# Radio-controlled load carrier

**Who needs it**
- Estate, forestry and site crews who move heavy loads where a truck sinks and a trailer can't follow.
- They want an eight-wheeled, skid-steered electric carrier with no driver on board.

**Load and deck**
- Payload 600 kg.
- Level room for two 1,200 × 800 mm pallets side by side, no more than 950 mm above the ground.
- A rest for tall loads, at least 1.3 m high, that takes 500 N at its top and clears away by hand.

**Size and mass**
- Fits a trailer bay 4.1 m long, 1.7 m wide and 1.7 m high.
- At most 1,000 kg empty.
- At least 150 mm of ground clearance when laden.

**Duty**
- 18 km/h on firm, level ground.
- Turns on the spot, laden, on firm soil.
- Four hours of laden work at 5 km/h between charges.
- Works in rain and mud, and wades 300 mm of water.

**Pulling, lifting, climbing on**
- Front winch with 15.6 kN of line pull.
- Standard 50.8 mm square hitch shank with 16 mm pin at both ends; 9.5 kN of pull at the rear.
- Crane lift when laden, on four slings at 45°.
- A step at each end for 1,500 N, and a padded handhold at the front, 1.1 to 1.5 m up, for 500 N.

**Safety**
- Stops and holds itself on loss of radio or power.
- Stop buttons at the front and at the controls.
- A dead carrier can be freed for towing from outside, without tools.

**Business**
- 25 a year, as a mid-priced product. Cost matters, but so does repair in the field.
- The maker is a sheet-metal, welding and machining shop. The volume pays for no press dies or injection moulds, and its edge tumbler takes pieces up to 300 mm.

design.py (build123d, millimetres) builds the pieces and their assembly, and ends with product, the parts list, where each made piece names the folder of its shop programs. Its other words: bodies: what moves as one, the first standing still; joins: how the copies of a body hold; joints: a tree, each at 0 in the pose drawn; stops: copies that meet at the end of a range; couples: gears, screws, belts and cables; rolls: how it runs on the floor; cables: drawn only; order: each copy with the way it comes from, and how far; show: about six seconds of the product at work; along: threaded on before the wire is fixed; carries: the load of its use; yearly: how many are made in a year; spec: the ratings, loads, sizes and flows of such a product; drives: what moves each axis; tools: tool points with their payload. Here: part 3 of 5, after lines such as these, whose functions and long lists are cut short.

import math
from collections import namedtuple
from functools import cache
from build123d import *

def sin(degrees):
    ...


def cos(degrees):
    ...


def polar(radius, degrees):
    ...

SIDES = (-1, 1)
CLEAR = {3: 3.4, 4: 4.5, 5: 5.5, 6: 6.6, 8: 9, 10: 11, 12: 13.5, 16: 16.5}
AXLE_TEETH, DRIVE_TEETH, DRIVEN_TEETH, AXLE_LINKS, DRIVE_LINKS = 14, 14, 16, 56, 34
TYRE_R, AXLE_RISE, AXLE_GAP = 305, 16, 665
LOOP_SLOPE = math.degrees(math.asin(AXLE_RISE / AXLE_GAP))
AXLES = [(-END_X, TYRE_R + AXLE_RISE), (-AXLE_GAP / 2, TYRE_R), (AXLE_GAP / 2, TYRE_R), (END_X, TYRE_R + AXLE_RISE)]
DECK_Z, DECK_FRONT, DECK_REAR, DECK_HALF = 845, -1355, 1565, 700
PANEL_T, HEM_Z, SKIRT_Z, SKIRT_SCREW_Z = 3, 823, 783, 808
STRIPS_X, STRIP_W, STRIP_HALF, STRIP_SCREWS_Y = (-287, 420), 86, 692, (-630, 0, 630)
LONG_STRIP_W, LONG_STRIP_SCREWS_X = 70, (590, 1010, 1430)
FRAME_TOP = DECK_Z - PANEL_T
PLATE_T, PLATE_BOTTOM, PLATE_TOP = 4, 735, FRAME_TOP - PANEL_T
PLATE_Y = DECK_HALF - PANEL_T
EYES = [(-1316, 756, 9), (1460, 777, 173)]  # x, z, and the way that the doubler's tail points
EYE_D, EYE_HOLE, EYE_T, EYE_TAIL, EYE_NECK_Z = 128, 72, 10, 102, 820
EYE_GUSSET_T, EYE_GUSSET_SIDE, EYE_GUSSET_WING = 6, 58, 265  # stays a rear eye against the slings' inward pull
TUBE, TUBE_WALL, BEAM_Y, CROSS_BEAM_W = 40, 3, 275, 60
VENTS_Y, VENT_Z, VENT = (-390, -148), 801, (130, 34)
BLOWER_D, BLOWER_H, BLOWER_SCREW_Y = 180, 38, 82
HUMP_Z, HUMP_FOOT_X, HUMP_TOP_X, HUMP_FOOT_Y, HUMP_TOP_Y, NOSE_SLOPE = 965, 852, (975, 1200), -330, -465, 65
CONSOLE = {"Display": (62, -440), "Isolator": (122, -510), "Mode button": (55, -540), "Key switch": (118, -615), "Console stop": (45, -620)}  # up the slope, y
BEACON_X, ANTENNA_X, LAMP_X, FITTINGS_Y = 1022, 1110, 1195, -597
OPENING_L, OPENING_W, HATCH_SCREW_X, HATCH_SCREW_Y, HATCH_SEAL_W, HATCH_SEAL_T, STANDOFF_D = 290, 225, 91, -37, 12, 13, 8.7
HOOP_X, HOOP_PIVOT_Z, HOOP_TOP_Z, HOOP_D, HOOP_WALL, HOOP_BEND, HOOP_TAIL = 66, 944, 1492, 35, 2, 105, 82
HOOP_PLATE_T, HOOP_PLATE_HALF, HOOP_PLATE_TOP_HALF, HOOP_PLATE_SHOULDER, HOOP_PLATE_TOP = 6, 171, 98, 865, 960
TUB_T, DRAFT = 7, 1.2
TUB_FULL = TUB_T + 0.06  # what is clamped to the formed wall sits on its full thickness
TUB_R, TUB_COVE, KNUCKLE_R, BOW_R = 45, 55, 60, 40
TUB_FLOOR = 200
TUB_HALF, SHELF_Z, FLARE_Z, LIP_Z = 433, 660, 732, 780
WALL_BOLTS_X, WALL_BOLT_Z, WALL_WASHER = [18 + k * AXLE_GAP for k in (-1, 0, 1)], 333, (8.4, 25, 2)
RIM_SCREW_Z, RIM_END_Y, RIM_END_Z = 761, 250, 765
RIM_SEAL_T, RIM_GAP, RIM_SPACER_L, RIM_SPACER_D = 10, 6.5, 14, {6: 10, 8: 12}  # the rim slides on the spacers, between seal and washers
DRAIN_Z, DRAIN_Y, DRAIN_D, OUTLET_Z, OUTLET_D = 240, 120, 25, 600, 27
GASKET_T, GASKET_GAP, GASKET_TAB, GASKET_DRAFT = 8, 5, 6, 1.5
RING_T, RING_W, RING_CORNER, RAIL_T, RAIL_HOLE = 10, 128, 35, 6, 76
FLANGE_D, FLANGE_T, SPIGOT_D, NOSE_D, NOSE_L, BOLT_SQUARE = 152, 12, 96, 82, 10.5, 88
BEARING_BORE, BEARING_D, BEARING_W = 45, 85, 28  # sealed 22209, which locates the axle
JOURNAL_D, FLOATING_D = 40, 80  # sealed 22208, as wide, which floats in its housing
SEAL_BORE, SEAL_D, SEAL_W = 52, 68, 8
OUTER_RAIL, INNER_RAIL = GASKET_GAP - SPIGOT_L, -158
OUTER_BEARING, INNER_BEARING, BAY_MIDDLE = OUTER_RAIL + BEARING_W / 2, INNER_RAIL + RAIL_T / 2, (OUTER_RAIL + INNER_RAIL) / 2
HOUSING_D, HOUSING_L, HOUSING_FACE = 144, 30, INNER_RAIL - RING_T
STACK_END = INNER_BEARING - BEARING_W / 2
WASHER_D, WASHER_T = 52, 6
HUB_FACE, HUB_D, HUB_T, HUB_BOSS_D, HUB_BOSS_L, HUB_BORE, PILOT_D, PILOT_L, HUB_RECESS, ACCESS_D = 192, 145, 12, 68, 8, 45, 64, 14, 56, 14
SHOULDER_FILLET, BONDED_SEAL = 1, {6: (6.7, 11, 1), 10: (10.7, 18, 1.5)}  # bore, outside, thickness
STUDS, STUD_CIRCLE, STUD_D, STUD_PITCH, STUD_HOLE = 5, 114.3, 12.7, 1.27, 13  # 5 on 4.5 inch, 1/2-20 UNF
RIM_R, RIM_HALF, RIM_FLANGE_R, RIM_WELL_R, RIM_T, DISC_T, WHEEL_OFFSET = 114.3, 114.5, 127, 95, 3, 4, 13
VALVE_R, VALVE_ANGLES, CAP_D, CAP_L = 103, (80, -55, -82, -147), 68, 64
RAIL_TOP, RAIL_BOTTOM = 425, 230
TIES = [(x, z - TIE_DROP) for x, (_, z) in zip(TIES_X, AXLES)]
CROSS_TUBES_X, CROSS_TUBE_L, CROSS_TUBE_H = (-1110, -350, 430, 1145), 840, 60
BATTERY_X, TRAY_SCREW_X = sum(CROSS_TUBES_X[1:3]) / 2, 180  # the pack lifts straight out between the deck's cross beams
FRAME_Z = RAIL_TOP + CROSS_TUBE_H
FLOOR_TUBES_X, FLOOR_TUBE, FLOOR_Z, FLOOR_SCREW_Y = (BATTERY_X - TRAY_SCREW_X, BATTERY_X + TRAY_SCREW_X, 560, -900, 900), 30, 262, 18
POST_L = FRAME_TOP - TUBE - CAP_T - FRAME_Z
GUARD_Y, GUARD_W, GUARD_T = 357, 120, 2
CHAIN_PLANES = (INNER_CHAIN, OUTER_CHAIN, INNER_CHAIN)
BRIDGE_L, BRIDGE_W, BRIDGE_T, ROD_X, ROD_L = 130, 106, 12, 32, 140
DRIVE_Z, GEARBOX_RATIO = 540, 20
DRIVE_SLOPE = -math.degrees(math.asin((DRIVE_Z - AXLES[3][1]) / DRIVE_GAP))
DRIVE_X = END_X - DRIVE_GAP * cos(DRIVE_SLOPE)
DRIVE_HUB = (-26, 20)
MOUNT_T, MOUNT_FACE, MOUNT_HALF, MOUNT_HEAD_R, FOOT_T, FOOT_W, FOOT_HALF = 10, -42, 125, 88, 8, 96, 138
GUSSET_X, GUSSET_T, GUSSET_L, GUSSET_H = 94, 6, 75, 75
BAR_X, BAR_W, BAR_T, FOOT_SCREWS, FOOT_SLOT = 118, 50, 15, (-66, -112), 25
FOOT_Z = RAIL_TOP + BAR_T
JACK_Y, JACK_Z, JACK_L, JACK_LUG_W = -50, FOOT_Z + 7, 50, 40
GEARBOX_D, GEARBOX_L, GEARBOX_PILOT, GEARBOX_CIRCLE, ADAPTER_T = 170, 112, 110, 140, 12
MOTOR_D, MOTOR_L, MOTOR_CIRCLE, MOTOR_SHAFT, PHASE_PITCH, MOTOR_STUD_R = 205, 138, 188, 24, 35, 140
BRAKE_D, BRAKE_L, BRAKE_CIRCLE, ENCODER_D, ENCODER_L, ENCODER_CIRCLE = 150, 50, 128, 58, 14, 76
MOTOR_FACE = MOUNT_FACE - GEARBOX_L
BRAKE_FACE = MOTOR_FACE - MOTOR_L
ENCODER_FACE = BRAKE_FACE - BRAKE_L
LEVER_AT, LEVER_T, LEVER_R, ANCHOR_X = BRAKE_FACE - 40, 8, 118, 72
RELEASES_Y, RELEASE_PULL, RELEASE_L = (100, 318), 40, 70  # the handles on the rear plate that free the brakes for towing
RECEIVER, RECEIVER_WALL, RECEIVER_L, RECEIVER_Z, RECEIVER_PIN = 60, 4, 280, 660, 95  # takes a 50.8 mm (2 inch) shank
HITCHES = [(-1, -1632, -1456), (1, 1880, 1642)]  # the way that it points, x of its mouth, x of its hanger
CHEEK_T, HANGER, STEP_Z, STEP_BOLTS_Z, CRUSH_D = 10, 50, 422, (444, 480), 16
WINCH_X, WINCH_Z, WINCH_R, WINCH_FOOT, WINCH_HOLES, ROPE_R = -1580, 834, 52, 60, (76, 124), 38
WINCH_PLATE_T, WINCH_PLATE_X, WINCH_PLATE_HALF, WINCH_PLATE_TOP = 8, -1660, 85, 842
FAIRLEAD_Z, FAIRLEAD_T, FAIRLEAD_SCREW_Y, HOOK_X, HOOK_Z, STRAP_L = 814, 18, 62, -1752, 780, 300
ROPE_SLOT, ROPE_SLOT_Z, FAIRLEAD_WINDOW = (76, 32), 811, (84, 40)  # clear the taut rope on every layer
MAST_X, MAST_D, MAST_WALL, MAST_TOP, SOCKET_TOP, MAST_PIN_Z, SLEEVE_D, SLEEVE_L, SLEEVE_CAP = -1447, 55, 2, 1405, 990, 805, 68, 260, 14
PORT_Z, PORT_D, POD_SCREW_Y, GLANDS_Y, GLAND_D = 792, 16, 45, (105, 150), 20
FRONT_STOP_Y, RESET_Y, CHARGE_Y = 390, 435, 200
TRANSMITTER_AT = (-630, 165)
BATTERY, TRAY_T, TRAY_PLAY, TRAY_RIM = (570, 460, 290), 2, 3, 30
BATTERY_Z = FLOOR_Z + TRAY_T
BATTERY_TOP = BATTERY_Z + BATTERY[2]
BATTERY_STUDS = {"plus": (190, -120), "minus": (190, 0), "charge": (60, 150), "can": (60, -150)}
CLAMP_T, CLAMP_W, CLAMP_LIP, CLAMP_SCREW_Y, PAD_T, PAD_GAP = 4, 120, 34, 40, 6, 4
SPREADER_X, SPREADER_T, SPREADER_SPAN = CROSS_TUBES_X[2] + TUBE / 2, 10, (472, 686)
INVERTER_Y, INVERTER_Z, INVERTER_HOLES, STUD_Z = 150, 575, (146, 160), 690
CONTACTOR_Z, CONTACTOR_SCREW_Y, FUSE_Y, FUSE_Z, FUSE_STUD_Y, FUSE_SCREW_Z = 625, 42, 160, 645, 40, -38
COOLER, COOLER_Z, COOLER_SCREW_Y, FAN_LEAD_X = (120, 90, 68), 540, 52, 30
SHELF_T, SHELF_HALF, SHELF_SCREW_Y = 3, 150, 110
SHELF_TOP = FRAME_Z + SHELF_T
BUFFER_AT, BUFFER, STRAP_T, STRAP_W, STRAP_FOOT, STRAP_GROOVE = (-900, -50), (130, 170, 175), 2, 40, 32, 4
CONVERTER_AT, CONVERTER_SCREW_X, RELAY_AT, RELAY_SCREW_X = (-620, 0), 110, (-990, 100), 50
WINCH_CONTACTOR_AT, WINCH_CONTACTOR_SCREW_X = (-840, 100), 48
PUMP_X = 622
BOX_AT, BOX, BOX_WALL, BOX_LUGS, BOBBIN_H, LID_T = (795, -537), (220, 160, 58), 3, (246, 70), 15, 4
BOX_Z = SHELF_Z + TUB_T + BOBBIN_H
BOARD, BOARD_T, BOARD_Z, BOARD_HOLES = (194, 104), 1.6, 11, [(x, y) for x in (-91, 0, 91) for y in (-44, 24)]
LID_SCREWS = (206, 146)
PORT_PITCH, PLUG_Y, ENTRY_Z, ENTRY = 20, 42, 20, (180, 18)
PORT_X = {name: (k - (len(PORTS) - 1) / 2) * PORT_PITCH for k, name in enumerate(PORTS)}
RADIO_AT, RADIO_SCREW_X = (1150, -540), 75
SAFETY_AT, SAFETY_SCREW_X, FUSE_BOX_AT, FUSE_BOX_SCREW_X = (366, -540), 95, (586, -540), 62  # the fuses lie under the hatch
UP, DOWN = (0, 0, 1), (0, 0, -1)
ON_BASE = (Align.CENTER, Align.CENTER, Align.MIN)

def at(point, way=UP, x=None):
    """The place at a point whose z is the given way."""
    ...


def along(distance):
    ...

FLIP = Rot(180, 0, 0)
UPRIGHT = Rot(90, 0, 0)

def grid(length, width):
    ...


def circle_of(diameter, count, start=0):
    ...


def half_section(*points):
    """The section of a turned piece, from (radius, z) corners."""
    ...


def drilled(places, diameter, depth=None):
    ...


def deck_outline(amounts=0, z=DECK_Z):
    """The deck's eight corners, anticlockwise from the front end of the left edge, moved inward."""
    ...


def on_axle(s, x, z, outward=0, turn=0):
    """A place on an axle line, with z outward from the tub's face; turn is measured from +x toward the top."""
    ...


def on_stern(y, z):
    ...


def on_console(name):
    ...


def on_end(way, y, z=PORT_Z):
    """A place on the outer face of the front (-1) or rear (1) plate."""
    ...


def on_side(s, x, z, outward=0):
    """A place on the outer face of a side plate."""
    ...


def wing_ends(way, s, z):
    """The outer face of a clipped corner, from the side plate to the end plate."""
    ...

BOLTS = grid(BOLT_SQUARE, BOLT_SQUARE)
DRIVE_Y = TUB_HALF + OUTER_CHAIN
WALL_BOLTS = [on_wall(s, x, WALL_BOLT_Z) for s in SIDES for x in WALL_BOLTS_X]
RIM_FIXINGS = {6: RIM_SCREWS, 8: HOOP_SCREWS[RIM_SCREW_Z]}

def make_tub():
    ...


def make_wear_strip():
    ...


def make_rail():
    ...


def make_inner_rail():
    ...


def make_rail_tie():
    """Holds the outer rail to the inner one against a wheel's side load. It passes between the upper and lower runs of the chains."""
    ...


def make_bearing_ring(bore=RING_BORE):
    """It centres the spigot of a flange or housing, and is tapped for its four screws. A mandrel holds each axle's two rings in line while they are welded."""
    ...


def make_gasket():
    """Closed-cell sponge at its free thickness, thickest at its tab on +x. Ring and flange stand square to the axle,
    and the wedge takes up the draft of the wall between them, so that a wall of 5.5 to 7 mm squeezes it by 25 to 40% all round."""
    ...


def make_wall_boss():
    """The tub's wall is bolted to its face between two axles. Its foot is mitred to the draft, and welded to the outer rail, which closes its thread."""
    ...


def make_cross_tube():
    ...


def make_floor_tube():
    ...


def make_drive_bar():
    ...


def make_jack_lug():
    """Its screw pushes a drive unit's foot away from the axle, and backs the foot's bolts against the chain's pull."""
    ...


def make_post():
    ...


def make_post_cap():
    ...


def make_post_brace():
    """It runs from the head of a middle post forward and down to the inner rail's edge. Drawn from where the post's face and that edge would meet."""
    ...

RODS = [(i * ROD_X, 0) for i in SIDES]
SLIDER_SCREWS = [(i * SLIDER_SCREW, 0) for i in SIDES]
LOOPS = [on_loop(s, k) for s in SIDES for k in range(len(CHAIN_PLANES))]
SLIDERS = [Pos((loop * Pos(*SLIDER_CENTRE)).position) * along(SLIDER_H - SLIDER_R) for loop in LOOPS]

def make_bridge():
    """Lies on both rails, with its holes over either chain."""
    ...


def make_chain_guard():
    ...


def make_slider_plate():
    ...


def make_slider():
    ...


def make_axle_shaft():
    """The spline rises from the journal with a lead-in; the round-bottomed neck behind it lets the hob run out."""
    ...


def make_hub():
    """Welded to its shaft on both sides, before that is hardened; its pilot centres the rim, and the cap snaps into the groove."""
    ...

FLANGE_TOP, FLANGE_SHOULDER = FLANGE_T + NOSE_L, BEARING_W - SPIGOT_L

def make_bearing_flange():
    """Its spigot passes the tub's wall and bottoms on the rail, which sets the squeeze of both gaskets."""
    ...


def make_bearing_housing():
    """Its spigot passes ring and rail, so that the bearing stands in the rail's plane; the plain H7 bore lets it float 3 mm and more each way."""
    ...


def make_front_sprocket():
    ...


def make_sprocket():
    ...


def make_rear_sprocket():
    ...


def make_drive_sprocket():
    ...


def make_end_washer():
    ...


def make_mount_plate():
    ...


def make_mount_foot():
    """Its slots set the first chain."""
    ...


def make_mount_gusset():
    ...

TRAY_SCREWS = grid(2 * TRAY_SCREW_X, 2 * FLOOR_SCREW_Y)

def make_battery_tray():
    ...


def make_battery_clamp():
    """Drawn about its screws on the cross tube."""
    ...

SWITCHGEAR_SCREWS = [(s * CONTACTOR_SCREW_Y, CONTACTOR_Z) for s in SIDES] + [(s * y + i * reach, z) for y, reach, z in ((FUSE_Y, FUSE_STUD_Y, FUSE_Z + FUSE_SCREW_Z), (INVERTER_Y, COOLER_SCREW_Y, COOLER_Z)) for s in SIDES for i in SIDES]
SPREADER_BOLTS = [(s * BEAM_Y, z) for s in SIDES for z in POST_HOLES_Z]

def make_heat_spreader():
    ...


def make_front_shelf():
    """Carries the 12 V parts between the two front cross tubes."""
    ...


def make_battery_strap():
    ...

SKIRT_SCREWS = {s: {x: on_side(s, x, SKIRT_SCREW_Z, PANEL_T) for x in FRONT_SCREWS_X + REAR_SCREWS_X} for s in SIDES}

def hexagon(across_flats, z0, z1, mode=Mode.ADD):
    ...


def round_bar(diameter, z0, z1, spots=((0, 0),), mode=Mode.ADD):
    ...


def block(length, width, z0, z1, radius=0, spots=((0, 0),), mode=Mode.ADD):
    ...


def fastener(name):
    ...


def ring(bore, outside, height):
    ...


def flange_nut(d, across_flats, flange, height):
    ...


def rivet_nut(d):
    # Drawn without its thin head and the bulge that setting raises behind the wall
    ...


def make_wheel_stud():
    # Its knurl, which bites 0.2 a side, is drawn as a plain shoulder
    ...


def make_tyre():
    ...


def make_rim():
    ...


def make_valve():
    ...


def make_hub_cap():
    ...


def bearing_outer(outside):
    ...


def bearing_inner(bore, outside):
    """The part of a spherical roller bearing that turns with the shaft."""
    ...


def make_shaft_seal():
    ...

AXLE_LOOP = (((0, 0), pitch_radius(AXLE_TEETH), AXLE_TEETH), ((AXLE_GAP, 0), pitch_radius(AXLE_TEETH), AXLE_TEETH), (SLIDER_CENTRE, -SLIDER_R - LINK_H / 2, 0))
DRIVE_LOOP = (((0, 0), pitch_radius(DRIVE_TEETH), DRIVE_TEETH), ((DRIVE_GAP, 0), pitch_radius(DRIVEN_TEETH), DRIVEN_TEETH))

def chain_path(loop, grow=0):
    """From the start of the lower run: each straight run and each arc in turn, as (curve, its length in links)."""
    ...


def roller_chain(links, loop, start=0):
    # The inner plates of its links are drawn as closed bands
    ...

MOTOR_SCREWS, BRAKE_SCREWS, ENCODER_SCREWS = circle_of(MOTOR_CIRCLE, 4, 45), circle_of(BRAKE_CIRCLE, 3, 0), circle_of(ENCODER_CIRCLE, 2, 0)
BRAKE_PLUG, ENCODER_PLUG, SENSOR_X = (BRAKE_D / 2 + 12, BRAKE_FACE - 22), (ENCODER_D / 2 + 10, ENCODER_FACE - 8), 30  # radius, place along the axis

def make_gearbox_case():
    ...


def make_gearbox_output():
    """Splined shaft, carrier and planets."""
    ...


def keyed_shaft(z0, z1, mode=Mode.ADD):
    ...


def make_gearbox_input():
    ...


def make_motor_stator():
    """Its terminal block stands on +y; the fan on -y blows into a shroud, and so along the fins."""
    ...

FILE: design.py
@cache
def make_motor_rotor():
    with BuildPart() as rotor:
        revolve(half_section((0, MOTOR_FACE + 5), (16, MOTOR_FACE + 5), (16, MOTOR_FACE - 20.1), (22, MOTOR_FACE - 20.1), (22, MOTOR_FACE - 26), (60, MOTOR_FACE - 26), (60, BRAKE_FACE + 30), (22, BRAKE_FACE + 30), (22, BRAKE_FACE + 24.1), (16, BRAKE_FACE + 24.1), (16, BRAKE_FACE - 4), (0, BRAKE_FACE - 4)), Axis.Z)
        keyed_shaft(MOTOR_FACE + 5, MOTOR_FACE + 31)
        keyed_shaft(BRAKE_FACE - 20, BRAKE_FACE - 4)
        round_bar(18, ENCODER_FACE + 4, BRAKE_FACE - 20)
        drilled([(0, 0, ENCODER_FACE + 4)], 6, 14)
    return rotor.part


@cache
def make_brake_body():
    """Spring-applied. The release lever turns between two collars, and the cable's sheath rests on the anchor to either side of it."""
    inner, outer = LEVER_AT + LEVER_T / 2 + 0.1, LEVER_AT - LEVER_T / 2 - 0.1
    with BuildPart() as brake:
        round_bar(BRAKE_D, ENCODER_FACE, BRAKE_FACE)
        with Locations(at((0, 0, BRAKE_PLUG[1]), (0, 1, 0))):
            Cylinder(7, BRAKE_PLUG[0], align=ON_BASE)
        round_bar(BRAKE_D + 8, outer - 3, outer)
        with BuildSketch(Plane.XY.offset(inner)):
            Circle(BRAKE_D / 2 + 4)
            for s in SIDES:
                Polygon(*[(s * x, y) for x, y in ((ANCHOR_X - 40, 0), (ANCHOR_X + 5, 0), (ANCHOR_X + 5, LEVER_R + 8), (ANCHOR_X - 5, LEVER_R + 8), (ANCHOR_X - 40, 60))][::s], align=None)
        extrude(amount=6)
        block(10, 16, outer - 3, inner, spots=[(s * ANCHOR_X, LEVER_R) for s in SIDES])
        drilled([at((0, LEVER_R, LEVER_AT), (1, 0, 0))], 6)
        round_bar(110, BRAKE_FACE - 20.2, BRAKE_FACE - 3.8, mode=Mode.SUBTRACT)
        round_bar(38, ENCODER_FACE, BRAKE_FACE, mode=Mode.SUBTRACT)
        with Locations(*[(*spot, ENCODER_FACE) for spot in BRAKE_SCREWS]), Locations(FLIP):
            CounterBoreHole(CLEAR[8] / 2, 7.5, BRAKE_L - 16)
        drilled([(*spot, ENCODER_FACE) for spot in ENCODER_SCREWS], 4, 12)
    return brake.part


@cache
def make_brake_lever():
    """Turned either way, it rides up ball ramps and lifts the armature off the disc."""
    with BuildPart() as lever:
        with BuildSketch(Plane.XY.offset(LEVER_AT)):
            Circle(BRAKE_D / 2 + 6)
            Rectangle(14, LEVER_R + 8, align=(Align.CENTER, Align.MIN))
            Circle(BRAKE_D / 2 + 0.04, mode=Mode.SUBTRACT)
        extrude(amount=LEVER_T / 2, both=True)
    return lever.part


@cache
def make_brake_disc():
    with BuildPart() as disc:
        round_bar(106, BRAKE_FACE - 17, BRAKE_FACE - 7)
        round_bar(48, BRAKE_FACE - 20, BRAKE_FACE - 4)
        keyed_shaft(BRAKE_FACE - 20, BRAKE_FACE, Mode.SUBTRACT)
    return disc.part


@cache
def make_encoder_body():
    with BuildPart() as encoder:
        round_bar(ENCODER_D, ENCODER_FACE - ENCODER_L, ENCODER_FACE)
        block(ENCODER_CIRCLE + 12, 16, ENCODER_FACE - 3, ENCODER_FACE, 5)
        with Locations(at((0, 0, ENCODER_PLUG[1]), (0, 1, 0))):
            Cylinder(5, ENCODER_PLUG[0], align=ON_BASE)
        round_bar(20, ENCODER_FACE - 5, ENCODER_FACE, mode=Mode.SUBTRACT)
        round_bar(CLEAR[4], ENCODER_FACE - 3, ENCODER_FACE, ENCODER_SCREWS, Mode.SUBTRACT)
    return encoder.part


@cache
def make_encoder_disc():
    """The encoder's magnet, in a carrier that screws into the rotor's end."""
    with BuildPart() as disc:
        hexagon(16, ENCODER_FACE - 4, ENCODER_FACE + 4)
        round_bar(6, ENCODER_FACE + 4, ENCODER_FACE + 14)
    return disc.part


# ---------------------------------------------------------------- bought: winch and fittings outside


@cache
def make_winch_housing():
    """Drawn about its drum, with the gearbox on +z, the motor on -z and the foot on -y."""
    with BuildPart() as winch:
        for s in SIDES:
            round_bar(2 * WINCH_R, s * 48, s * 76)
            block(100, WINCH_FOOT, s * 48, s * 76, spots=[(0, -WINCH_FOOT / 2)])
        revolve(half_section((0, 76), (WINCH_R - 2, 76), (WINCH_R - 2, 132), (38, 146), (28, 146), (28, 172), (0, 172)), Axis.Z)
        block(12, 56, 172, 184, 3)
        revolve(half_section((0, -76), (42, -76), (42, -205), (34, -215), (0, -215)), Axis.Z)
        round_bar(9, -48, 48, [polar(WINCH_R + 3, 25), polar(WINCH_R + 3, 155)])
        round_bar(18, -76, -48, [polar(WINCH_R + 1, 25), polar(WINCH_R + 1, 155)])
        round_bar(18, 48, 76, [polar(WINCH_R + 1, 25), polar(WINCH_R + 1, 155)])
        with Locations(*[at((0, 0, -y), (1, 0, 0)) for y in GLANDS_Y]):
            Cylinder(6, 56, align=ON_BASE)
        round_bar(40.1, -66, 66, mode=Mode.SUBTRACT)
        drilled([at((x, -WINCH_FOOT, z), (0, 1, 0)) for x, z in grid(*WINCH_HOLES)], 8, 19)
    return winch.part


@cache
def make_winch_drum():
    """With its rope wound on."""
    turns = [(ROPE_R + 3 - 2 * (k % 2), -42 + 3 * k) for k in range(29)]
    with BuildPart() as drum:
        revolve(half_section((0, -65), (20, -65), (20, -47.9), (48, -47.9), (48, -42), *turns, (48, 42), (48, 47.9), (20, 47.9), (20, 65), (0, 65)), Axis.Z)
    return drum.part


ROPE_D, ROLLER_R, ROLLER_RISE = 5.5, 14, 18
ROLLER_REACH = WINCH_PLATE_X - HOOK_X - ROLLER_R - ROPE_D / 2 - 0.25


@cache
def make_fairlead_frame():
    with BuildPart() as frame:
        block(152, 62, 0, FAIRLEAD_T, 14)
        block(*FAIRLEAD_WINDOW, 0, FAIRLEAD_T, 10, mode=Mode.SUBTRACT)
        drilled([(s * FAIRLEAD_SCREW_Y, 0) for s in SIDES], CLEAR[8])
    return frame.part


@cache
def make_fairlead_rollers():
    with BuildPart() as rollers:
        block(4, 62, FAIRLEAD_T, ROLLER_REACH + 16, spots=[(s * 46, 0) for s in SIDES])
        block(92, 4, FAIRLEAD_T, FAIRLEAD_T + 34, spots=[(0, i * 29) for i in SIDES])
        with Locations(*[at((0, i * ROLLER_RISE, ROLLER_REACH), (1, 0, 0)) for i in SIDES]):
            Cylinder(ROLLER_R, 92)
        with Locations(*[at((s * 31, 0, FAIRLEAD_T + 18), (0, 1, 0)) for s in SIDES]):
            Cylinder(11, 58)
    return rollers.part


HOOK_BOW, HOOK_DROP = 17, 48


@cache
def make_hook():
    """Drawn from the rope's end, with its bow along the vehicle's length."""
    # The sprung latch that shuts its throat is drawn as part of the bow
    with BuildPart() as hook:
        round_bar(9, -22, 0)
        round_bar(14, -HOOK_DROP + HOOK_BOW + 5, -14)
        with Locations(at((0, 0, -HOOK_DROP), (0, 1, 0))):
            Torus(HOOK_BOW + 2, 7)
    return hook.part


@cache
def make_hook_strap():
    """A loop of webbing through the hook's bow, and its tail."""
    low = -HOOK_DROP - HOOK_BOW - 2
    with BuildPart() as strap:
        with BuildSketch(Plane.YZ):
            with Locations((0, low - 10.9)):
                SlotCenterToCenter(22, 20, rotation=90)
                SlotCenterToCenter(22, 17, rotation=90, mode=Mode.SUBTRACT)
        extrude(amount=6, both=True)
        block(25, 3, low - STRAP_L, low - 31.5)
    return strap.part


@cache
def make_mast_sleeve():
    with BuildPart() as sleeve:
        revolve(half_section((0, 0), (18, 0), (SLEEVE_D / 2 - 3, -18), (SLEEVE_D / 2, -60), (SLEEVE_D / 2, 50 - SLEEVE_L), (MAST_D / 2 + 3, -SLEEVE_L), (MAST_D / 2 - 0.3, -SLEEVE_L), (MAST_D / 2 - 0.3, -SLEEVE_CAP), (0, -SLEEVE_CAP)), Axis.Z)
    return sleeve.part


POD, POD_FITTING = (70, 58, 62), 35


@cache
def make_pod():
    """A sealed case for one button or socket, drawn on its back; its top is +y."""
    with BuildPart() as pod:
        block(POD[0], POD[1], 0, POD[2], 6)
        block(2 * POD_SCREW_Y + 16, 20, 0, 4, 5)
        block(POD[0] - 6, POD[1] - 6, 4, POD[2] - 3, 3, mode=Mode.SUBTRACT)
        round_bar(PORT_D, -PLATE_T - 3, 0)  # bushes the cable's hole in the plate
        drilled([(0, 0, 0)], PORT_D - 4, PLATE_T + 4)
        drilled([at((0, POD[1] / 2, POD_FITTING), (0, 1, 0))], 22, 4)
        drilled([(s * POD_SCREW_Y, 0) for s in SIDES], CLEAR[6])
    return pod.part


RELEASE_REST = 10 - RELEASE_L


@cache
def make_release_housing():
    """Drawn on the plate's outer face; the collar of the handle's rod stops at both ends of its bore."""
    with BuildPart() as housing:
        hexagon(22, 0, 6)
        round_bar(PORT_D, -RELEASE_L, 0)
        round_bar(12.1, RELEASE_REST, RELEASE_REST + 8 + RELEASE_PULL, mode=Mode.SUBTRACT)
        round_bar(8.1, RELEASE_REST, 6, mode=Mode.SUBTRACT)
        Hole(3)
    return housing.part


@cache
def make_release_handle():
    # A quarter turn locks it wherever it is pulled to; the turn isn't a joint
    with BuildPart() as handle:
        round_bar(12, RELEASE_REST, RELEASE_REST + 8)
        round_bar(8, RELEASE_REST, 28)
        block(60, 14, 28, 40, 6)
    return handle.part


BLOWER_PLUG = -PLATE_T - BLOWER_D - 10


@cache
def make_blower():
    """Drawn on the plate's outer face, with its top on +y; it draws from below, and blows through its finger guard and the vent."""
    middle = at((0, -BLOWER_H / 2, -PLATE_T - BLOWER_D / 2), (0, 1, 0))
    with BuildPart() as blower:
        block(BLOWER_D, BLOWER_H, -PLATE_T - BLOWER_D / 2, -PLATE_T)
        round_bar(12, BLOWER_PLUG, BLOWER_PLUG + 12)
        with Locations(middle):
            Cylinder(BLOWER_D / 2, BLOWER_H, align=ON_BASE)
        block(*VENT, -PLATE_T - BLOWER_D / 2, -PLATE_T - 3, mode=Mode.SUBTRACT)
        block(VENT[0], 9, -PLATE_T - 3, -PLATE_T, spots=[(0, 12 * k) for k in (-1, 0, 1)], mode=Mode.SUBTRACT)
        with BuildSketch(Plane(middle)):
            Circle(VENT[0] / 2 - 5)
            Circle(25, mode=Mode.SUBTRACT)
            Rectangle(6, VENT[0], mode=Mode.SUBTRACT)
        extrude(amount=BLOWER_H - 2, mode=Mode.SUBTRACT)
        drilled([(s * BLOWER_SCREW_Y, 0, -PLATE_T) for s in SIDES], 6, 12)
    return blower.part


@cache
def button_head(diameter, height, stem, neck=28):
    """A 22 mm panel fitting, drawn on the panel's face."""
    with BuildPart() as head:
        revolve(half_section((0, -stem), (11, -stem), (11, 0), (neck / 2, 0), (neck / 2, height / 2), (diameter / 2 + 0.5, height / 2), (diameter / 2, height - 4), (diameter / 2 - 6, height), (0, height)), Axis.Z)
    return head.part


STEM = 40


@cache
def make_display():
    with BuildPart() as display:
        block(84, 60, 0, 16, 6)
        block(68, 42, 15, 16, 2, mode=Mode.SUBTRACT)
        round_bar(22, -STEM, 0)
    return display.part


@cache
def make_key_switch():
    with BuildPart() as switch:
        add(button_head(32, 12, STEM, 32))
        block(22, 3, 12, 30, 1)
    return switch.part


ISOLATOR_STUD_Y, ISOLATOR_DEPTH = 17, 62


@cache
def make_isolator():
    with BuildPart() as isolator:
        round_bar(22, -PANEL_T, 14)
        round_bar(58, 16 - ISOLATOR_DEPTH, -PANEL_T)
        round_bar(12, -ISOLATOR_DEPTH, -PANEL_T, [(s * ISOLATOR_STUD_Y, 0) for s in SIDES])
        block(8, 8, 2, 14, mode=Mode.SUBTRACT)
    return isolator.part


@cache
def make_isolator_key():
    # The lugs that keep it in while it is turned on aren't drawn
    with BuildPart() as key:
        block(8, 8, 2, 14)
        round_bar(30, 14, 22)
        block(52, 12, 22, 38, 5)
    return key.part


@cache
def make_beacon():
    with BuildPart() as beacon:
        revolve(half_section((0, -STEM), (11, -STEM), (11, 0), (16, 0), (16, 10), (14, 11), (16, 12), (16, 44), (13, 48), (0, 48)), Axis.Z)
    return beacon.part


@cache
def make_antenna():
    with BuildPart() as antenna:
        revolve(half_section((0, -14), (5, -14), (5, 0), (8, 0), (8, 5), (5, 8), (5, 55), (3, 62), (2.5, 98), (0, 98)), Axis.Z)
    return antenna.part

@cache
def make_transmitter_case():
    with BuildPart() as case:
        with BuildSketch() as plan:
            Polygon((-118, 75), (-118, -45), (-70, -85), (70, -85), (118, -45), (118, 75), align=None)
            fillet(plan.vertices(), 28)
        extrude(amount=82)
        chamfer(case.edges().group_by(Axis.Z)[0], 14)
        block(14, 12, 14, 82, 4, [(i * 62, -84) for i in SIDES])
    return case.part


@cache
def make_transmitter_top():
    with BuildPart() as top:
        block(200, 120, 82, 92, 20)
        block(226, 14, 82, 146, 6, [(0, 62)])
        block(14, 90, 82, 128, 6, [(i * 106, 22) for i in SIDES])
        round_bar(40, 92, 102, [(i * 62, 0) for i in SIDES])
        round_bar(16, 102, 138, [(i * 62, 0) for i in SIDES])
        round_bar(8, 92, 108, [(x, -38) for x in (-24, 0, 24)])
    return top.part


@cache
def make_transmitter_stop():
    with BuildPart() as stop:
        round_bar(16, 92, 120, [(-22, 22)])
        round_bar(30, 120, 132, [(-22, 22)])
    return stop.part


@cache
def make_transmitter_belt():
    with BuildPart() as belt:
        with BuildSketch():
            with BuildLine():
                Spline((-118, 30), (-150, 70), (-172, 150), (-235, 250), (-295, 360))
                offset(amount=5)
            make_face()
        extrude(amount=34)
        add(make_transmitter_case(), mode=Mode.SUBTRACT)
    return belt.part


# ---------------------------------------------------------------- bought: electrics and seals inside


@cache
def make_rim_seal():
    with BuildPart() as seal:
        with BuildSketch(Plane.XY.offset(RIM_SCREW_Z - 17)):
            Polygon(*[p[:2] for p in deck_outline(PANEL_T + PLATE_T)], align=None)
            with BuildSketch(mode=Mode.SUBTRACT) as inside:
                Polygon(*[p[:2] for p in deck_outline(PANEL_T + PLATE_T + RIM_SEAL_T)], align=None)
                for pair, radius in zip(inside.vertices().group_by(Axis.X), (KNUCKLE_R, BOW_R, TUB_R, TUB_R)):
                    fillet([inside.vertices().sort_by_distance(corner.center())[0] for corner in pair], radius + RIM_GAP - RIM_SEAL_T)
        extrude(amount=34)
        for d, places in RIM_FIXINGS.items():
            drilled(places, RIM_SPACER_D[d], PLATE_T + RIM_SEAL_T + 2)
    return seal.part


@cache
def make_hatch_seal():
    """At its free height; the standoffs let the hatch squeeze it by 30%."""
    with BuildPart() as seal:
        with BuildSketch():
            RectangleRounded(OPENING_L + 4 + 2 * HATCH_SEAL_W, OPENING_W + 4 + 2 * HATCH_SEAL_W, 8 + HATCH_SEAL_W)
            RectangleRounded(OPENING_L + 4, OPENING_W + 4, 8, mode=Mode.SUBTRACT)
        extrude(amount=HATCH_SEAL_T)
    return seal.part


@cache
def make_battery_pad():
    with BuildPart() as pad:
        block(CLAMP_LIP - 10, CLAMP_W - 10, -PAD_T, 0)
    return pad.part


@cache
def make_drain_plug():
    # Its handle draws up a screw that swells the rubber behind the wall; drawn in one piece
    with BuildPart() as plug:
        revolve(half_section((0, -18), (DRAIN_D / 2 - 1, -18), (DRAIN_D / 2 + 0.5, -TUB_T - 2), (DRAIN_D / 2 + 0.5, 0), (17, 0), (17, 3), (0, 3)), Axis.Z)
        block(28, 4, 3, 14, 1.5)
    return plug.part


@cache
def make_outlet():
    with BuildPart() as outlet:
        revolve(half_section((7.5, -50), (9.5, -50), (9.5, -22), (13, -22), (13, 0), (22, 0), (20, 4), (7.5, 4)), Axis.Z)
    return outlet.part


PUMP_NOZZLE = (58, -12)


@cache
def make_bilge_pump():
    """Drawn about the top of the floor tube; it reaches down to the tub's floor."""
    lug = FLOOR_TUBES_X[2] - PUMP_X
    with BuildPart() as pump:
        revolve(half_section((0, -53), (40, -53), (40, -24), (34, -20), (34, 50), (26, 66), (6, 66), (6, 76), (0, 76)), Axis.Z)
        block(64, 56, 0, 4, 6, [(lug + 20, 0)])
        with Locations(at((0, 0, PUMP_NOZZLE[1]), (1, 0, 0))):
            Cylinder(9.5, PUMP_NOZZLE[0], align=ON_BASE)
        drilled([(lug, s * FLOOR_SCREW_Y) for s in SIDES], CLEAR[6])
    return pump.part


@cache
def make_battery():
    length, width, height = BATTERY
    with BuildPart() as battery:
        block(length, width, 0, height, 8)
        block(length, 60, 0, 5, mode=Mode.SUBTRACT)
        block(length - 100, width - 30, height, height + 4, 10)
        round_bar(18, height, height + 22, BATTERY_STUDS.values())
        with Locations(*[at((i * (length / 2 - 70), i * 70, height + 4), (1, 0, 0)) for i in SIDES]):
            Torus(18, 5)
    return battery.part


INVERTER_PLUGS = ("control", "torque off", "encoder", "brake", "sensor")
INVERTER = {"plus": (0, 24), "minus": 44, "phases": 64, "control": -60, "torque off": -30, "encoder": 15, "brake": 40, "sensor": 65, "depth": 82}


@cache
def make_inverter():
    """Drawn on its base, with its top on +y."""
    reach = STUD_Z - INVERTER_Z
    with BuildPart() as inverter:
        block(INVERTER_HOLES[0] + 18, 196, 0, 14, 6)
        block(INVERTER_HOLES[0] - 18, 196, 14, INVERTER["depth"], 8)
        with Locations(*[at((x, 0, z), (0, 1, 0)) for x, z in (INVERTER["plus"], *[(k * PHASE_PITCH, INVERTER["phases"]) for k in (-1, 0, 1)])], at((0, 0, INVERTER["minus"]), (0, -1, 0))):
            Cylinder(7, reach, align=ON_BASE)
        block(26, 16, INVERTER["depth"], INVERTER["depth"] + 10, 3, [(0, INVERTER[plug]) for plug in INVERTER_PLUGS])
        drilled(grid(*INVERTER_HOLES), CLEAR[6])
    return inverter.part


CONTACTOR_STUDS, CONTACTOR_DEPTH, FUSE_STUD = (20, 66), 86, 26


@cache
def make_contactor():
    with BuildPart() as contactor:
        block(2 * CONTACTOR_SCREW_Y + 16, 24, 0, 4, 4)
        block(62, 96, 0, CONTACTOR_DEPTH, 12)
        round_bar(14, CONTACTOR_DEPTH, CONTACTOR_DEPTH + 8)
        with Locations(*[at((0, 0, z), (0, 1, 0)) for z in CONTACTOR_STUDS]):
            Cylinder(7, STUD_Z - CONTACTOR_Z, align=ON_BASE)
        drilled([(s * CONTACTOR_SCREW_Y, 0) for s in SIDES], CLEAR[6])
    return contactor.part


@cache
def make_fuse_holder():
    with BuildPart() as fuse:
        block(116, 50, 0, 44, 6)
        block(104, 30, 0, 4, 4, [(0, FUSE_SCREW_Z + 5)])
        with Locations(*[at((s * FUSE_STUD_Y, 0, FUSE_STUD), (0, 1, 0)) for s in SIDES]):
            Cylinder(7, STUD_Z - FUSE_Z, align=ON_BASE)
        drilled([(s * FUSE_STUD_Y, FUSE_SCREW_Z) for s in SIDES], CLEAR[6])
    return fuse.part


@cache
def make_cooler():
    """A finned block with its fan, drawn on its base; its lead leaves at the top."""
    length, width, depth = COOLER
    with BuildPart() as cooler:
        block(length, width, 0, 4, 3)
        block(2, width, 4, depth - 25, spots=[(6 * k - 39, 0) for k in range(14)])
        block(80, 80, depth - 25, depth, 4)
        with BuildSketch(Plane.XY.offset(depth)):
            Circle(38)
            Circle(16, mode=Mode.SUBTRACT)
            Rectangle(80, 4, mode=Mode.SUBTRACT)
        extrude(amount=-25, mode=Mode.SUBTRACT)
        drilled([(s * COOLER_SCREW_Y, 0) for s in SIDES], CLEAR[6])
    return cooler.part


TERMINAL_H, LUG_T = 12, 3
BUFFER_STUDS = {"plus": (-30, 60), "minus": (-30, -60)}
CONVERTER, CONVERTER_STUDS = (190, 120, 56), {"in plus": (70, -20), "in minus": (70, 20), "out plus": (-70, 20), "out minus": (-70, -20), "fuse box": (0, -42), "fans": (0, 42)}
RELAY, RELAY_STUDS = (76, 76, 60), {"plus": (22, 22), "minus": (-22, -22), "out 1": (-22, 2), "out 2": (-22, 26), "coil": (22, -22)}
RADIO, RADIO_PLUGS = (124, 84, 42), {"antenna": (ANTENNA_X - RADIO_AT[0], -25), "can": (-40, 25), "stop": (0, 25)}
WINCH_CONTACTOR, WINCH_CONTACTOR_STUDS = (76, 64, 60), {"in": (22, 14), "out": (-22, 14), "coil": (0, -18)}
SAFETY_LEADS = ("front stop", "winch contactor", "contactor", "right inverter", "left inverter", "reset", "radio", "console stop")
SAFETY, SAFETY_PLUGS = (170, 90, 70), {name: (19 * (k - 3.5), 55) for k, name in enumerate(SAFETY_LEADS)} | {"controller": (76, 35)}
FUSE_BOX, FUSE_BOX_PLUGS = (104, 90, 60), {"feed": (-36, 18), "motor fans": (0, 18), "pump": (18, 18), "blowers": (36, 18), "controller": (9, 35)}


def terminal(size, spot, on_top=True):
    """Where a terminal stands on a case: on its top, or on its +y side."""
    return at((*spot, size[2])) if on_top else at((spot[0], size[1] / 2, spot[1]), (0, 1, 0))


def cased(size, terminals, screw_x=0, on_top=True):
    """A unit in a case, with its terminals and a lug at each end."""
    with BuildPart() as unit:
        block(*size[:2], 0, size[2], 6)
        with Locations(*[terminal(size, spot, on_top) for spot in terminals.values()]):
            Cylinder(6, TERMINAL_H, align=ON_BASE)
        if screw_x:
            block(2 * screw_x + 18, 30, 0, LUG_T, 5)
            drilled([(i * screw_x, 0) for i in SIDES], CLEAR[6])
    return unit.part


@cache
def make_buffer_battery():
    with BuildPart() as battery:
        add(cased(BUFFER, BUFFER_STUDS))
        block(BUFFER[0], STRAP_W + 0.6, BUFFER[2] - STRAP_GROOVE, BUFFER[2], mode=Mode.SUBTRACT)
    return battery.part


@cache
def make_bobbin():
    with BuildPart() as bobbin:
        round_bar(20, 0, BOBBIN_H)
        round_bar(6, -18, 0)
        drilled([(0, 0, BOBBIN_H)], 6, 7)
    return bobbin.part


@cache
def make_control_box():
    length, width, height = BOX
    with BuildPart() as box:
        block(length, width, 0, height, 7)
        block(BOX_LUGS[0] + 18, 20, 0, BOX_WALL, 5, [(0, s * BOX_LUGS[1] / 2) for s in SIDES])
        block(length - 2 * BOX_WALL, width - 2 * BOX_WALL, BOX_WALL, height, 4, mode=Mode.SUBTRACT)
        round_bar(12, 0, height, grid(*LID_SCREWS))
        round_bar(8, 0, BOARD_Z, BOARD_HOLES)
        with Locations((0, width / 2, ENTRY_Z)):
            Box(ENTRY[0], 3 * BOX_WALL, ENTRY[1], mode=Mode.SUBTRACT)
        drilled([(*spot, height) for spot in grid(*LID_SCREWS)], 4, 12)
        drilled([(*spot, BOARD_Z) for spot in BOARD_HOLES], 3, 8)
        drilled(grid(*BOX_LUGS), CLEAR[6])
    return box.part


@cache
def make_box_lid():
    with BuildPart() as lid:
        block(*BOX[:2], 0, LID_T, 7)
        drilled(grid(*LID_SCREWS), CLEAR[4])
    return lid.part


@cache
def make_cable_entry():
    # Its two halves, which close round leads that have their plugs on, are drawn as one
    with BuildPart() as entry:
        block(ENTRY[0] + 0.6, ENTRY[1] + 0.6, -BOX_WALL - 2, 0)
        block(ENTRY[0] + 10, ENTRY[1] + 10, 0, 6, 4)
        drilled([(x, 0) for x in PORT_X.values()], 5)
    return entry.part


# ---------------------------------------------------------------- places

ACROSS = (0, 1, 0)
ENDS = (-1, 1)


def upright(x, y, z=0):
    """For a plate drawn in x and z."""
    return Pos(x, y, z) * UPRIGHT


def lying_across(x, z):
    return at((x, 0, z), UP, ACROSS)


def standing(x, y, z):
    """For a tube drawn along x."""
    return at((x, y, z), (1, 0, 0), UP)


def facing(way, x, y, z):
    """On a face that looks along x, with the piece's y up."""
    return at((x, y, z), (way, 0, 0), (0, way, 0))


def spots(places, points, z=0, turn=Location()):
    return [place * Pos(*point[:2], z) * turn for place in places for point in points]


def level(points, z, turn=Location()):
    return spots([Location()], points, z, turn)


def on_edge(run):
    """The left and right places of an edge tube; the right one lies upside down."""
    return [at((run.start.X, -s * run.start.Y, run.start.Z), (0, 0, -s), (run.way.X, -s * run.way.Y, 0)) for s in SIDES]


def axles(outward, turns=[0] * len(AXLES)):
    return [on_axle(s, x, z, outward, turn) for s in SIDES for (x, z), turn in zip(AXLES, turns)]


# A tooth gap of every sprocket holds a roller of its chain
SHAFT_TURNS = [(k - 1) * LOOP_SLOPE - 90 for k in range(len(AXLES))]
LOWER_RUN, LOWER_LINKS = chain_path(DRIVE_LOOP)[0]
DRIVE_LEAVES = DRIVE_SLOPE + math.degrees(math.asin((LOWER_RUN % 0).Y)) - 90
DRIVE_START = (LOWER_LINKS + (SHAFT_TURNS[3] - DRIVE_LEAVES) * DRIVEN_TEETH / 360) % 1
DRIVE_TURN = DRIVE_LEAVES + DRIVE_START * 360 / DRIVE_TEETH
SHAFTS = axles(0, SHAFT_TURNS)
DRIVE_CHAINS = [at((DRIVE_X, s * DRIVE_Y, DRIVE_Z), (0, -1, 0), (cos(DRIVE_SLOPE), 0, sin(DRIVE_SLOPE))) for s in SIDES]
HUBS = axles(HUB_FACE, VALVE_ANGLES)
RIMS = axles(HUB_FACE - WHEEL_OFFSET, VALVE_ANGLES)
TYRES = [upright(*rim.position) for rim in RIMS]
POSTS = [(x, s * BEAM_Y) for s in SIDES for x in CROSS_TUBES_X]
BRIDGES = [at((x, y, RAIL_TOP), UP, (1 if y * (abs(y) - TUB_HALF - BAY_MIDDLE) > 0 else -1, 0, 0)) for x, y, _ in (slider.position for slider in SLIDERS)]
WEAR_STRIPS = [Pos((k - 1) * AXLE_GAP, s * (TUB_HALF + plane), TUB_FLOOR + TUB_T) for s in SIDES for k, plane in enumerate(CHAIN_PLANES)]
GASKET_SINK = (GASKET_T - GASKET_GAP) / 2
GASKETS = axles(OUTER_RAIL + RING_T - GASKET_SINK, [90] * len(AXLES)) + [place * FLIP for place in axles(GASKET_GAP + GASKET_SINK, [-90] * len(AXLES))]
FLANGE_SCREWS = spots(axles(GASKET_GAP + FLANGE_T), BOLTS)
DRIVES = [at((DRIVE_X, s * DRIVE_Y, DRIVE_Z), (0, s, 0), (-s, 0, 0)) for s in SIDES]
OUTPUTS = [at((DRIVE_X, s * DRIVE_Y, DRIVE_Z), (0, s, 0), (cos(DRIVE_TURN), 0, sin(DRIVE_TURN))) for s in SIDES]
FEET = [at((DRIVE_X, s * DRIVE_Y, FOOT_Z), UP, (s, 0, 0)) for s in SIDES]
FOOT_BOLTS = spots(FEET, [(i * BAR_X, y) for i in SIDES for y in FOOT_SCREWS], FOOT_T)
GUSSETS = [at((DRIVE_X + i * GUSSET_X, s * (DRIVE_Y + MOUNT_FACE), FOOT_Z + FOOT_T), (-s, 0, 0), (0, -s, 0)) for s in SIDES for i in SIDES]
JACKS = [at((DRIVE_X + BAR_X + BAR_W / 2, s * (DRIVE_Y + JACK_Y), JACK_Z), (1, 0, 0)) for s in SIDES]
CLAMPS = [at((x, 0, FRAME_Z), UP, (way, 0, 0)) for way, x in zip(ENDS, CROSS_TUBES_X[1:3])]
SPREADER = facing(1, SPREADER_X, 0, 0)
INVERTERS = [SPREADER * Pos(s * INVERTER_Y, INVERTER_Z, SPREADER_T) for s in SIDES]
CONTACTOR, FUSE, FEED_FUSE = (facing(-1, SPREADER_X, y, z) for y, z in ((0, CONTACTOR_Z), (-FUSE_Y, FUSE_Z), (FUSE_Y, FUSE_Z)))
COOLERS = [facing(-1, SPREADER_X, s * INVERTER_Y, COOLER_Z) for s in SIDES]
ON_BATTERY, ON_BOX, ON_PUMP = Pos(BATTERY_X, 0, BATTERY_Z), Pos(*BOX_AT, BOX_Z), Pos(PUMP_X, 0, FLOOR_Z)
ON_BUFFER, ON_CONVERTER, ON_RELAY, ON_WINCH_CONTACTOR = level([BUFFER_AT, CONVERTER_AT, RELAY_AT, WINCH_CONTACTOR_AT], SHELF_TOP)
ON_RADIO, ON_SAFETY, ON_FUSE_BOX = level([RADIO_AT, SAFETY_AT, FUSE_BOX_AT], SHELF_Z + TUB_FULL)
GLANDS, RELEASES, BLOWERS = ([on_end(way, y, VENT_Z) for y in ys] for way, ys in ((-1, GLANDS_Y), (1, RELEASES_Y), (1, VENTS_Y)))
WING_ROOT, WING_END = wing_ends(1, -1, EYE_NECK_Z - EYE_GUSSET_T / 2)
GUSSET_ROOT = WING_ROOT + (WING_END - WING_ROOT) * (PLATE_T / (WING_END - WING_ROOT).Y)
EYE_GUSSETS = [at((GUSSET_ROOT.X, -s * GUSSET_ROOT.Y, GUSSET_ROOT.Z), (0, 0, -s)) for s in SIDES]
inside_rim = lambda places, depth: [place * along(-PLATE_T - depth) * FLIP for place in places]
DOUBLERS = [at((x, s * PLATE_Y, z), (0, s, 0), (cos(turn), 0, sin(turn))) for s in SIDES for x, z, turn in EYES]
STEP_BOLTS = [(x, z) for _, _, x in HITCHES for z in STEP_BOLTS_Z]
CROSS_BOLTS = [upright(x, -RECEIVER / 2, z) for x, z in STEP_BOLTS]
HITCH_PINS = [at((mouth - way * RECEIVER_PIN, -RECEIVER / 2, RECEIVER_Z), (0, -1, 0), (way, 0, 0)) for way, mouth, _ in HITCHES] + [at((MAST_X, -RECEIVER / 2, MAST_PIN_Z), (0, -1, 0), UP)]
WINCH, FAIRLEAD, HOOK = upright(WINCH_X, 0, WINCH_Z), facing(-1, WINCH_PLATE_X, 0, FAIRLEAD_Z), Pos(HOOK_X, 0, HOOK_Z)
PODS = [on_end(-1, FRONT_STOP_Y), on_end(1, RESET_Y), on_end(1, CHARGE_Y)]
POD_TOPS = [pod * at((0, POD[1] / 2, POD_FITTING), ACROSS) for pod in PODS]
ON_HUMP = {name: Pos(x, FITTINGS_Y, HUMP_Z) for name, x in (("Beacon", BEACON_X), ("Antenna", ANTENNA_X), ("Lamp", LAMP_X))}
FITTINGS = {name: on_console(name) for name in CONSOLE if name != "Isolator"} | {name: ON_HUMP[name] for name in ("Beacon", "Lamp")}
STRIP_SCREWS = [(x, y) for x in STRIPS_X for y in STRIP_SCREWS_Y] + [(x, -BEAM_Y) for x in LONG_STRIP_SCREWS_X]
on_hoop_plates = lambda points: [on_side(s, HOOP_X + x, z, HOOP_PLATE_T) for s in SIDES for x, z in points]
TRANSMITTER = Pos(*TRANSMITTER_AT, DECK_Z)
OUTLET = on_stern(0, OUTLET_Z)
M6_NUT, M8_NUT, PANEL_NUT, WHEEL_NUT = (6, 10, 14.2, 6), (8, 13, 17.9, 8), (22, 29, 5), (STUD_D, 19, 26, 16)
POD_SCREWS = spots(PODS, [(s * POD_SCREW_Y, 0) for s in SIDES])
CROSS_TUBE_SCREWS = [(GUARD_Y, SHELF_SCREW_Y), (GUARD_Y, SHELF_SCREW_Y, CLAMP_SCREW_Y), (GUARD_Y, CLAMP_SCREW_Y), (GUARD_Y,)]
RIVET_NUTS = {  # by the piece that they are set in
    **{f"Cross tube-{k + 1}": [Pos(x, s * y, FRAME_Z) for y in CROSS_TUBE_SCREWS[k] for s in SIDES] for k, x in enumerate(CROSS_TUBES_X)},
    **{f"Floor tube-{k + 1}": [Pos(x, s * FLOOR_SCREW_Y, FLOOR_Z) for s in SIDES] for k, x in enumerate(FLOOR_TUBES_X[:3])},
    **{f"Cross beam-{k + 1}": level([(x, y) for y in STRIP_SCREWS_Y], FRAME_TOP) for k, x in enumerate(STRIPS_X)},
    "Rear beam-1": level([(x, -BEAM_Y) for x in LONG_STRIP_SCREWS_X], FRAME_TOP),
    **{f"Side plate-{k + 1}": [place * along(-PANEL_T) for place in SKIRT_SCREWS[s].values()] for k, s in enumerate(SIDES)},
    "Front plate-1": POD_SCREWS[:2],
    "Rear plate-1": POD_SCREWS[2:],
}

if __name__ == "__main__":
    assembly = Compound(children=[
        Location() * make_tub(),  # Tub-1
        *[place * make_wear_strip() for place in WEAR_STRIPS],  # Wear strip
        *[upright(0, s * (TUB_HALF + OUTER_RAIL - RAIL_T / 2), TYRE_R) * make_rail() for s in SIDES],  # Rail
        *[upright(0, s * (TUB_HALF + INNER_RAIL + RAIL_T / 2), TYRE_R) * make_inner_rail() for s in SIDES],  # Inner rail
        *[on_axle(s, x, z, INNER_RAIL + RAIL_T) * make_rail_tie() for s in SIDES for x, z in TIES],  # Rail tie
        *[place * make_bearing_ring() for place in axles(OUTER_RAIL) + axles(HOUSING_FACE)],  # Bearing ring
        *[place * along(-TUB_FULL) * make_wall_boss() for place in WALL_BOLTS],  # Wall boss
        *[place * ring(*WALL_WASHER) for place in WALL_BOLTS],  # Wall washer
        *[place * along(WALL_WASHER[2]) * fastener("Wall bolt") for place in WALL_BOLTS],  # Wall bolt
        *[lying_across(x, FRAME_Z - CROSS_TUBE_H / 2) * make_cross_tube() for x in CROSS_TUBES_X],  # Cross tube
        *[lying_across(x, FLOOR_Z - FLOOR_TUBE / 2) * make_floor_tube() for x in FLOOR_TUBES_X],  # Floor tube
        *[lying_across(DRIVE_X + i * BAR_X, RAIL_TOP) * make_drive_bar() for i in SIDES],  # Drive bar
        *[place * make_jack_lug() for place in JACKS],  # Jack lug
        *[standing(*spot, FRAME_Z) * make_post() for spot in POSTS],  # Post
        *[place * make_post_cap() for place in level(POSTS, FRAME_Z + POST_L)],  # Post cap
        *[upright(x - TUBE / 2, s * (TUB_HALF + INNER_RAIL + RAIL_T / 2), RAIL_TOP) * make_post_brace() for s in SIDES for x in CROSS_TUBES_X[1:3]],  # Post brace
        *[place * make_bridge() for place in BRIDGES],  # Bridge
        *[place * rivet_nut(6) for places in RIVET_NUTS.values() for place in places],  # Rivet nut
        *[place * rivet_nut(8) for place in spots([SPREADER], SPREADER_BOLTS)],  # Post nut
        Pos(BATTERY_X, 0, FLOOR_Z) * make_battery_tray(),  # Battery tray-1
        *[place * fastener("Tray screw") for place in spots([ON_BATTERY], TRAY_SCREWS)],  # Tray screw
        *[place * make_gasket() for place in GASKETS],  # Gasket
        *[place * make_bearing_flange() for place in axles(GASKET_GAP)],  # Bearing flange
        *[place * make_shaft_seal() for place in axles(GASKET_GAP + FLANGE_TOP - SEAL_W)],  # Shaft seal
        *[place * bearing_outer(BEARING_D) for place in axles(OUTER_BEARING)],  # Bearing outer ring
        *[place * bearing_inner(BEARING_BORE, BEARING_D) for place in axles(OUTER_BEARING)],  # Bearing inner ring
        *[place * ring(*BONDED_SEAL[10]) for place in FLANGE_SCREWS],  # Flange washer
        *[place * along(BONDED_SEAL[10][2]) * fastener("Flange screw") for place in FLANGE_SCREWS],  # Flange screw
        *[place * make_bearing_housing() for place in axles(HOUSING_FACE)],  # Bearing housing
        *[place * bearing_outer(FLOATING_D) for place in axles(INNER_BEARING)],  # Floating outer ring
        *[place * bearing_inner(JOURNAL_D, FLOATING_D) for place in axles(INNER_BEARING)],  # Floating inner ring
        *[place * fastener("Bearing screw") for place in spots(axles(HOUSING_FACE), BOLTS, -FLANGE_T, FLIP)],  # Bearing screw
        *[place * make_axle_shaft() for place in SHAFTS],  # Axle shaft
        *[place * make_hub() for place in HUBS],  # Hub
        *[place * make_wheel_stud() for place in spots(HUBS, circle_of(STUD_CIRCLE, STUDS))],  # Wheel stud
        *[place * make_front_sprocket() for place in SHAFTS[::4]],  # Front sprocket
        *[place * make_sprocket() for place in SHAFTS[1:3] + SHAFTS[5:7]],  # Sprocket
        *[place * make_rear_sprocket() for place in SHAFTS[3::4]],  # Rear sprocket
        *[place * make_end_washer() for place in axles(STACK_END - WASHER_T) + [output * along(DRIVE_HUB[1]) for output in OUTPUTS]],  # End washer
        *[place * fastener("End bolt") for place in [axle * FLIP for axle in axles(STACK_END - WASHER_T)] + [output * along(DRIVE_HUB[1] + WASHER_T) for output in OUTPUTS]],  # End bolt
        *[place * make_rim() for place in RIMS],  # Rim
        *[place * make_tyre() for place in TYRES],  # Tyre
        *[place * make_valve() for place in spots(RIMS, [(VALVE_R, 0)])],  # Valve
        *[place * flange_nut(*WHEEL_NUT) for place in spots(HUBS, circle_of(STUD_CIRCLE, STUDS), DISC_T)],  # Wheel nut
        *[place * along(DISC_T) * make_hub_cap() for place in HUBS],  # Hub cap
        *[place * roller_chain(AXLE_LINKS, AXLE_LOOP) for place in LOOPS],  # Axle chain
        *[place * roller_chain(DRIVE_LINKS, DRIVE_LOOP, DRIVE_START) for place in DRIVE_CHAINS],  # Drive chain
        *[place * make_slider() for place in SLIDERS],  # Slider
        *[place * make_slider_plate() for place in SLIDERS],  # Slider plate
        *[place * fastener("Slider screw") for place in spots(SLIDERS, SLIDER_SCREWS, BRIDGE_T)],  # Slider screw
        *[place * fastener("Slider rod") for place in spots(SLIDERS, RODS, ROD_L)],  # Slider rod
        *[place * fastener("Rod nut") for place in spots(BRIDGES, RODS, 0, FLIP) + spots(BRIDGES, RODS, BRIDGE_T)],  # Rod nut
        *[Pos(0, s * GUARD_Y, FRAME_Z) * make_chain_guard() for s in SIDES],  # Chain guard
        *[Pos(x, s * GUARD_Y, FRAME_Z + GUARD_T) * fastener("Guard screw") for s in SIDES for x in CROSS_TUBES_X],  # Guard screw
        *[place * along(MOUNT_FACE) * make_mount_plate() for place in DRIVES],  # Mount plate
        *[place * make_mount_foot() for place in FEET],  # Mount foot
        *[place * make_mount_gusset() for place in GUSSETS],  # Mount gusset
        *[place * ring(10.5, 20, 2) for place in FOOT_BOLTS],  # Foot washer
        *[place * along(2) * fastener("Foot bolt") for place in FOOT_BOLTS],  # Foot bolt
        *[place * along(JACK_L + FOOT_HALF - BAR_X - BAR_W / 2) * fastener("Jack screw") for place in JACKS],  # Jack screw
        *[place * along(BAR_T) * fastener("Jack nut") for place in JACKS],  # Jack nut
        *[place * make_gearbox_case() for place in DRIVES],  # Gearbox case
        *[place * make_gearbox_output() for place in OUTPUTS],  # Gearbox output
        *[place * make_gearbox_input() for place in DRIVES],  # Gearbox input
        *[place * fastener("Gearbox bolt") for place in spots(DRIVES, circle_of(GEARBOX_CIRCLE, 6), MOUNT_FACE + MOUNT_T)],  # Gearbox bolt
        *[place * make_drive_sprocket() for place in OUTPUTS],  # Drive sprocket
        *[place * make_motor_stator() for place in DRIVES],  # Motor stator
        *[place * make_motor_rotor() for place in DRIVES],  # Motor rotor
        *[place * fastener("Motor screw") for place in spots(DRIVES, MOTOR_SCREWS, MOTOR_FACE + ADAPTER_T)],  # Motor screw
        *[place * make_brake_body() for place in DRIVES],  # Brake body
        *[place * make_brake_disc() for place in DRIVES],  # Brake disc
        *[place * make_brake_lever() for place in DRIVES],  # Brake lever
        *[place * fastener("Brake screw") for place in spots(DRIVES, BRAKE_SCREWS, BRAKE_FACE - 16, FLIP)],  # Brake screw

        *[place * make_encoder_body() for place in DRIVES],  # Encoder body
        *[place * make_encoder_disc() for place in DRIVES],  # Encoder disc
        *[place * fastener("Encoder screw") for place in spots(DRIVES, ENCODER_SCREWS, ENCODER_FACE - 3, FLIP)],  # Encoder screw
        ON_BATTERY * make_battery(),  # Battery-1
        *[place * make_battery_clamp() for place in CLAMPS],  # Battery clamp
        *[Pos(BATTERY_X + way * (BATTERY[0] - CLAMP_LIP + 6) / 2, 0, BATTERY_TOP + PAD_GAP) * make_battery_pad() for way in ENDS],  # Battery pad
        *[place * fastener("Clamp screw") for place in spots(CLAMPS, [(0, s * CLAMP_SCREW_Y) for s in SIDES], CLAMP_T)],  # Clamp screw
        SPREADER * make_heat_spreader(),  # Heat spreader-1
        *[place * fastener("Spreader bolt") for place in spots([SPREADER], SPREADER_BOLTS, SPREADER_T)],  # Spreader bolt
        *[place * make_inverter() for place in INVERTERS],  # Inverter
        *[place * fastener("Inverter screw") for place in spots(INVERTERS, grid(*INVERTER_HOLES), 14)],  # Inverter screw
        CONTACTOR * make_contactor(),  # Contactor-1
        FUSE * make_fuse_holder(),  # Main fuse-1
        FEED_FUSE * make_fuse_holder(),  # Feed fuse-1
        *[place * make_cooler() for place in COOLERS],  # Cooler
        *[place * fastener("Switchgear screw") for place in spots([SPREADER], SWITCHGEAR_SCREWS, -4, FLIP)],  # Switchgear screw
        along(SHELF_TOP) * make_front_shelf(),  # Front shelf-1
        ON_BUFFER * make_buffer_battery(),  # Buffer battery-1
        ON_BUFFER * make_battery_strap(),  # Battery strap-1
        ON_CONVERTER * cased(CONVERTER, CONVERTER_STUDS, CONVERTER_SCREW_X),  # Converter-1
        ON_RELAY * cased(RELAY, RELAY_STUDS, RELAY_SCREW_X),  # Winch relay-1
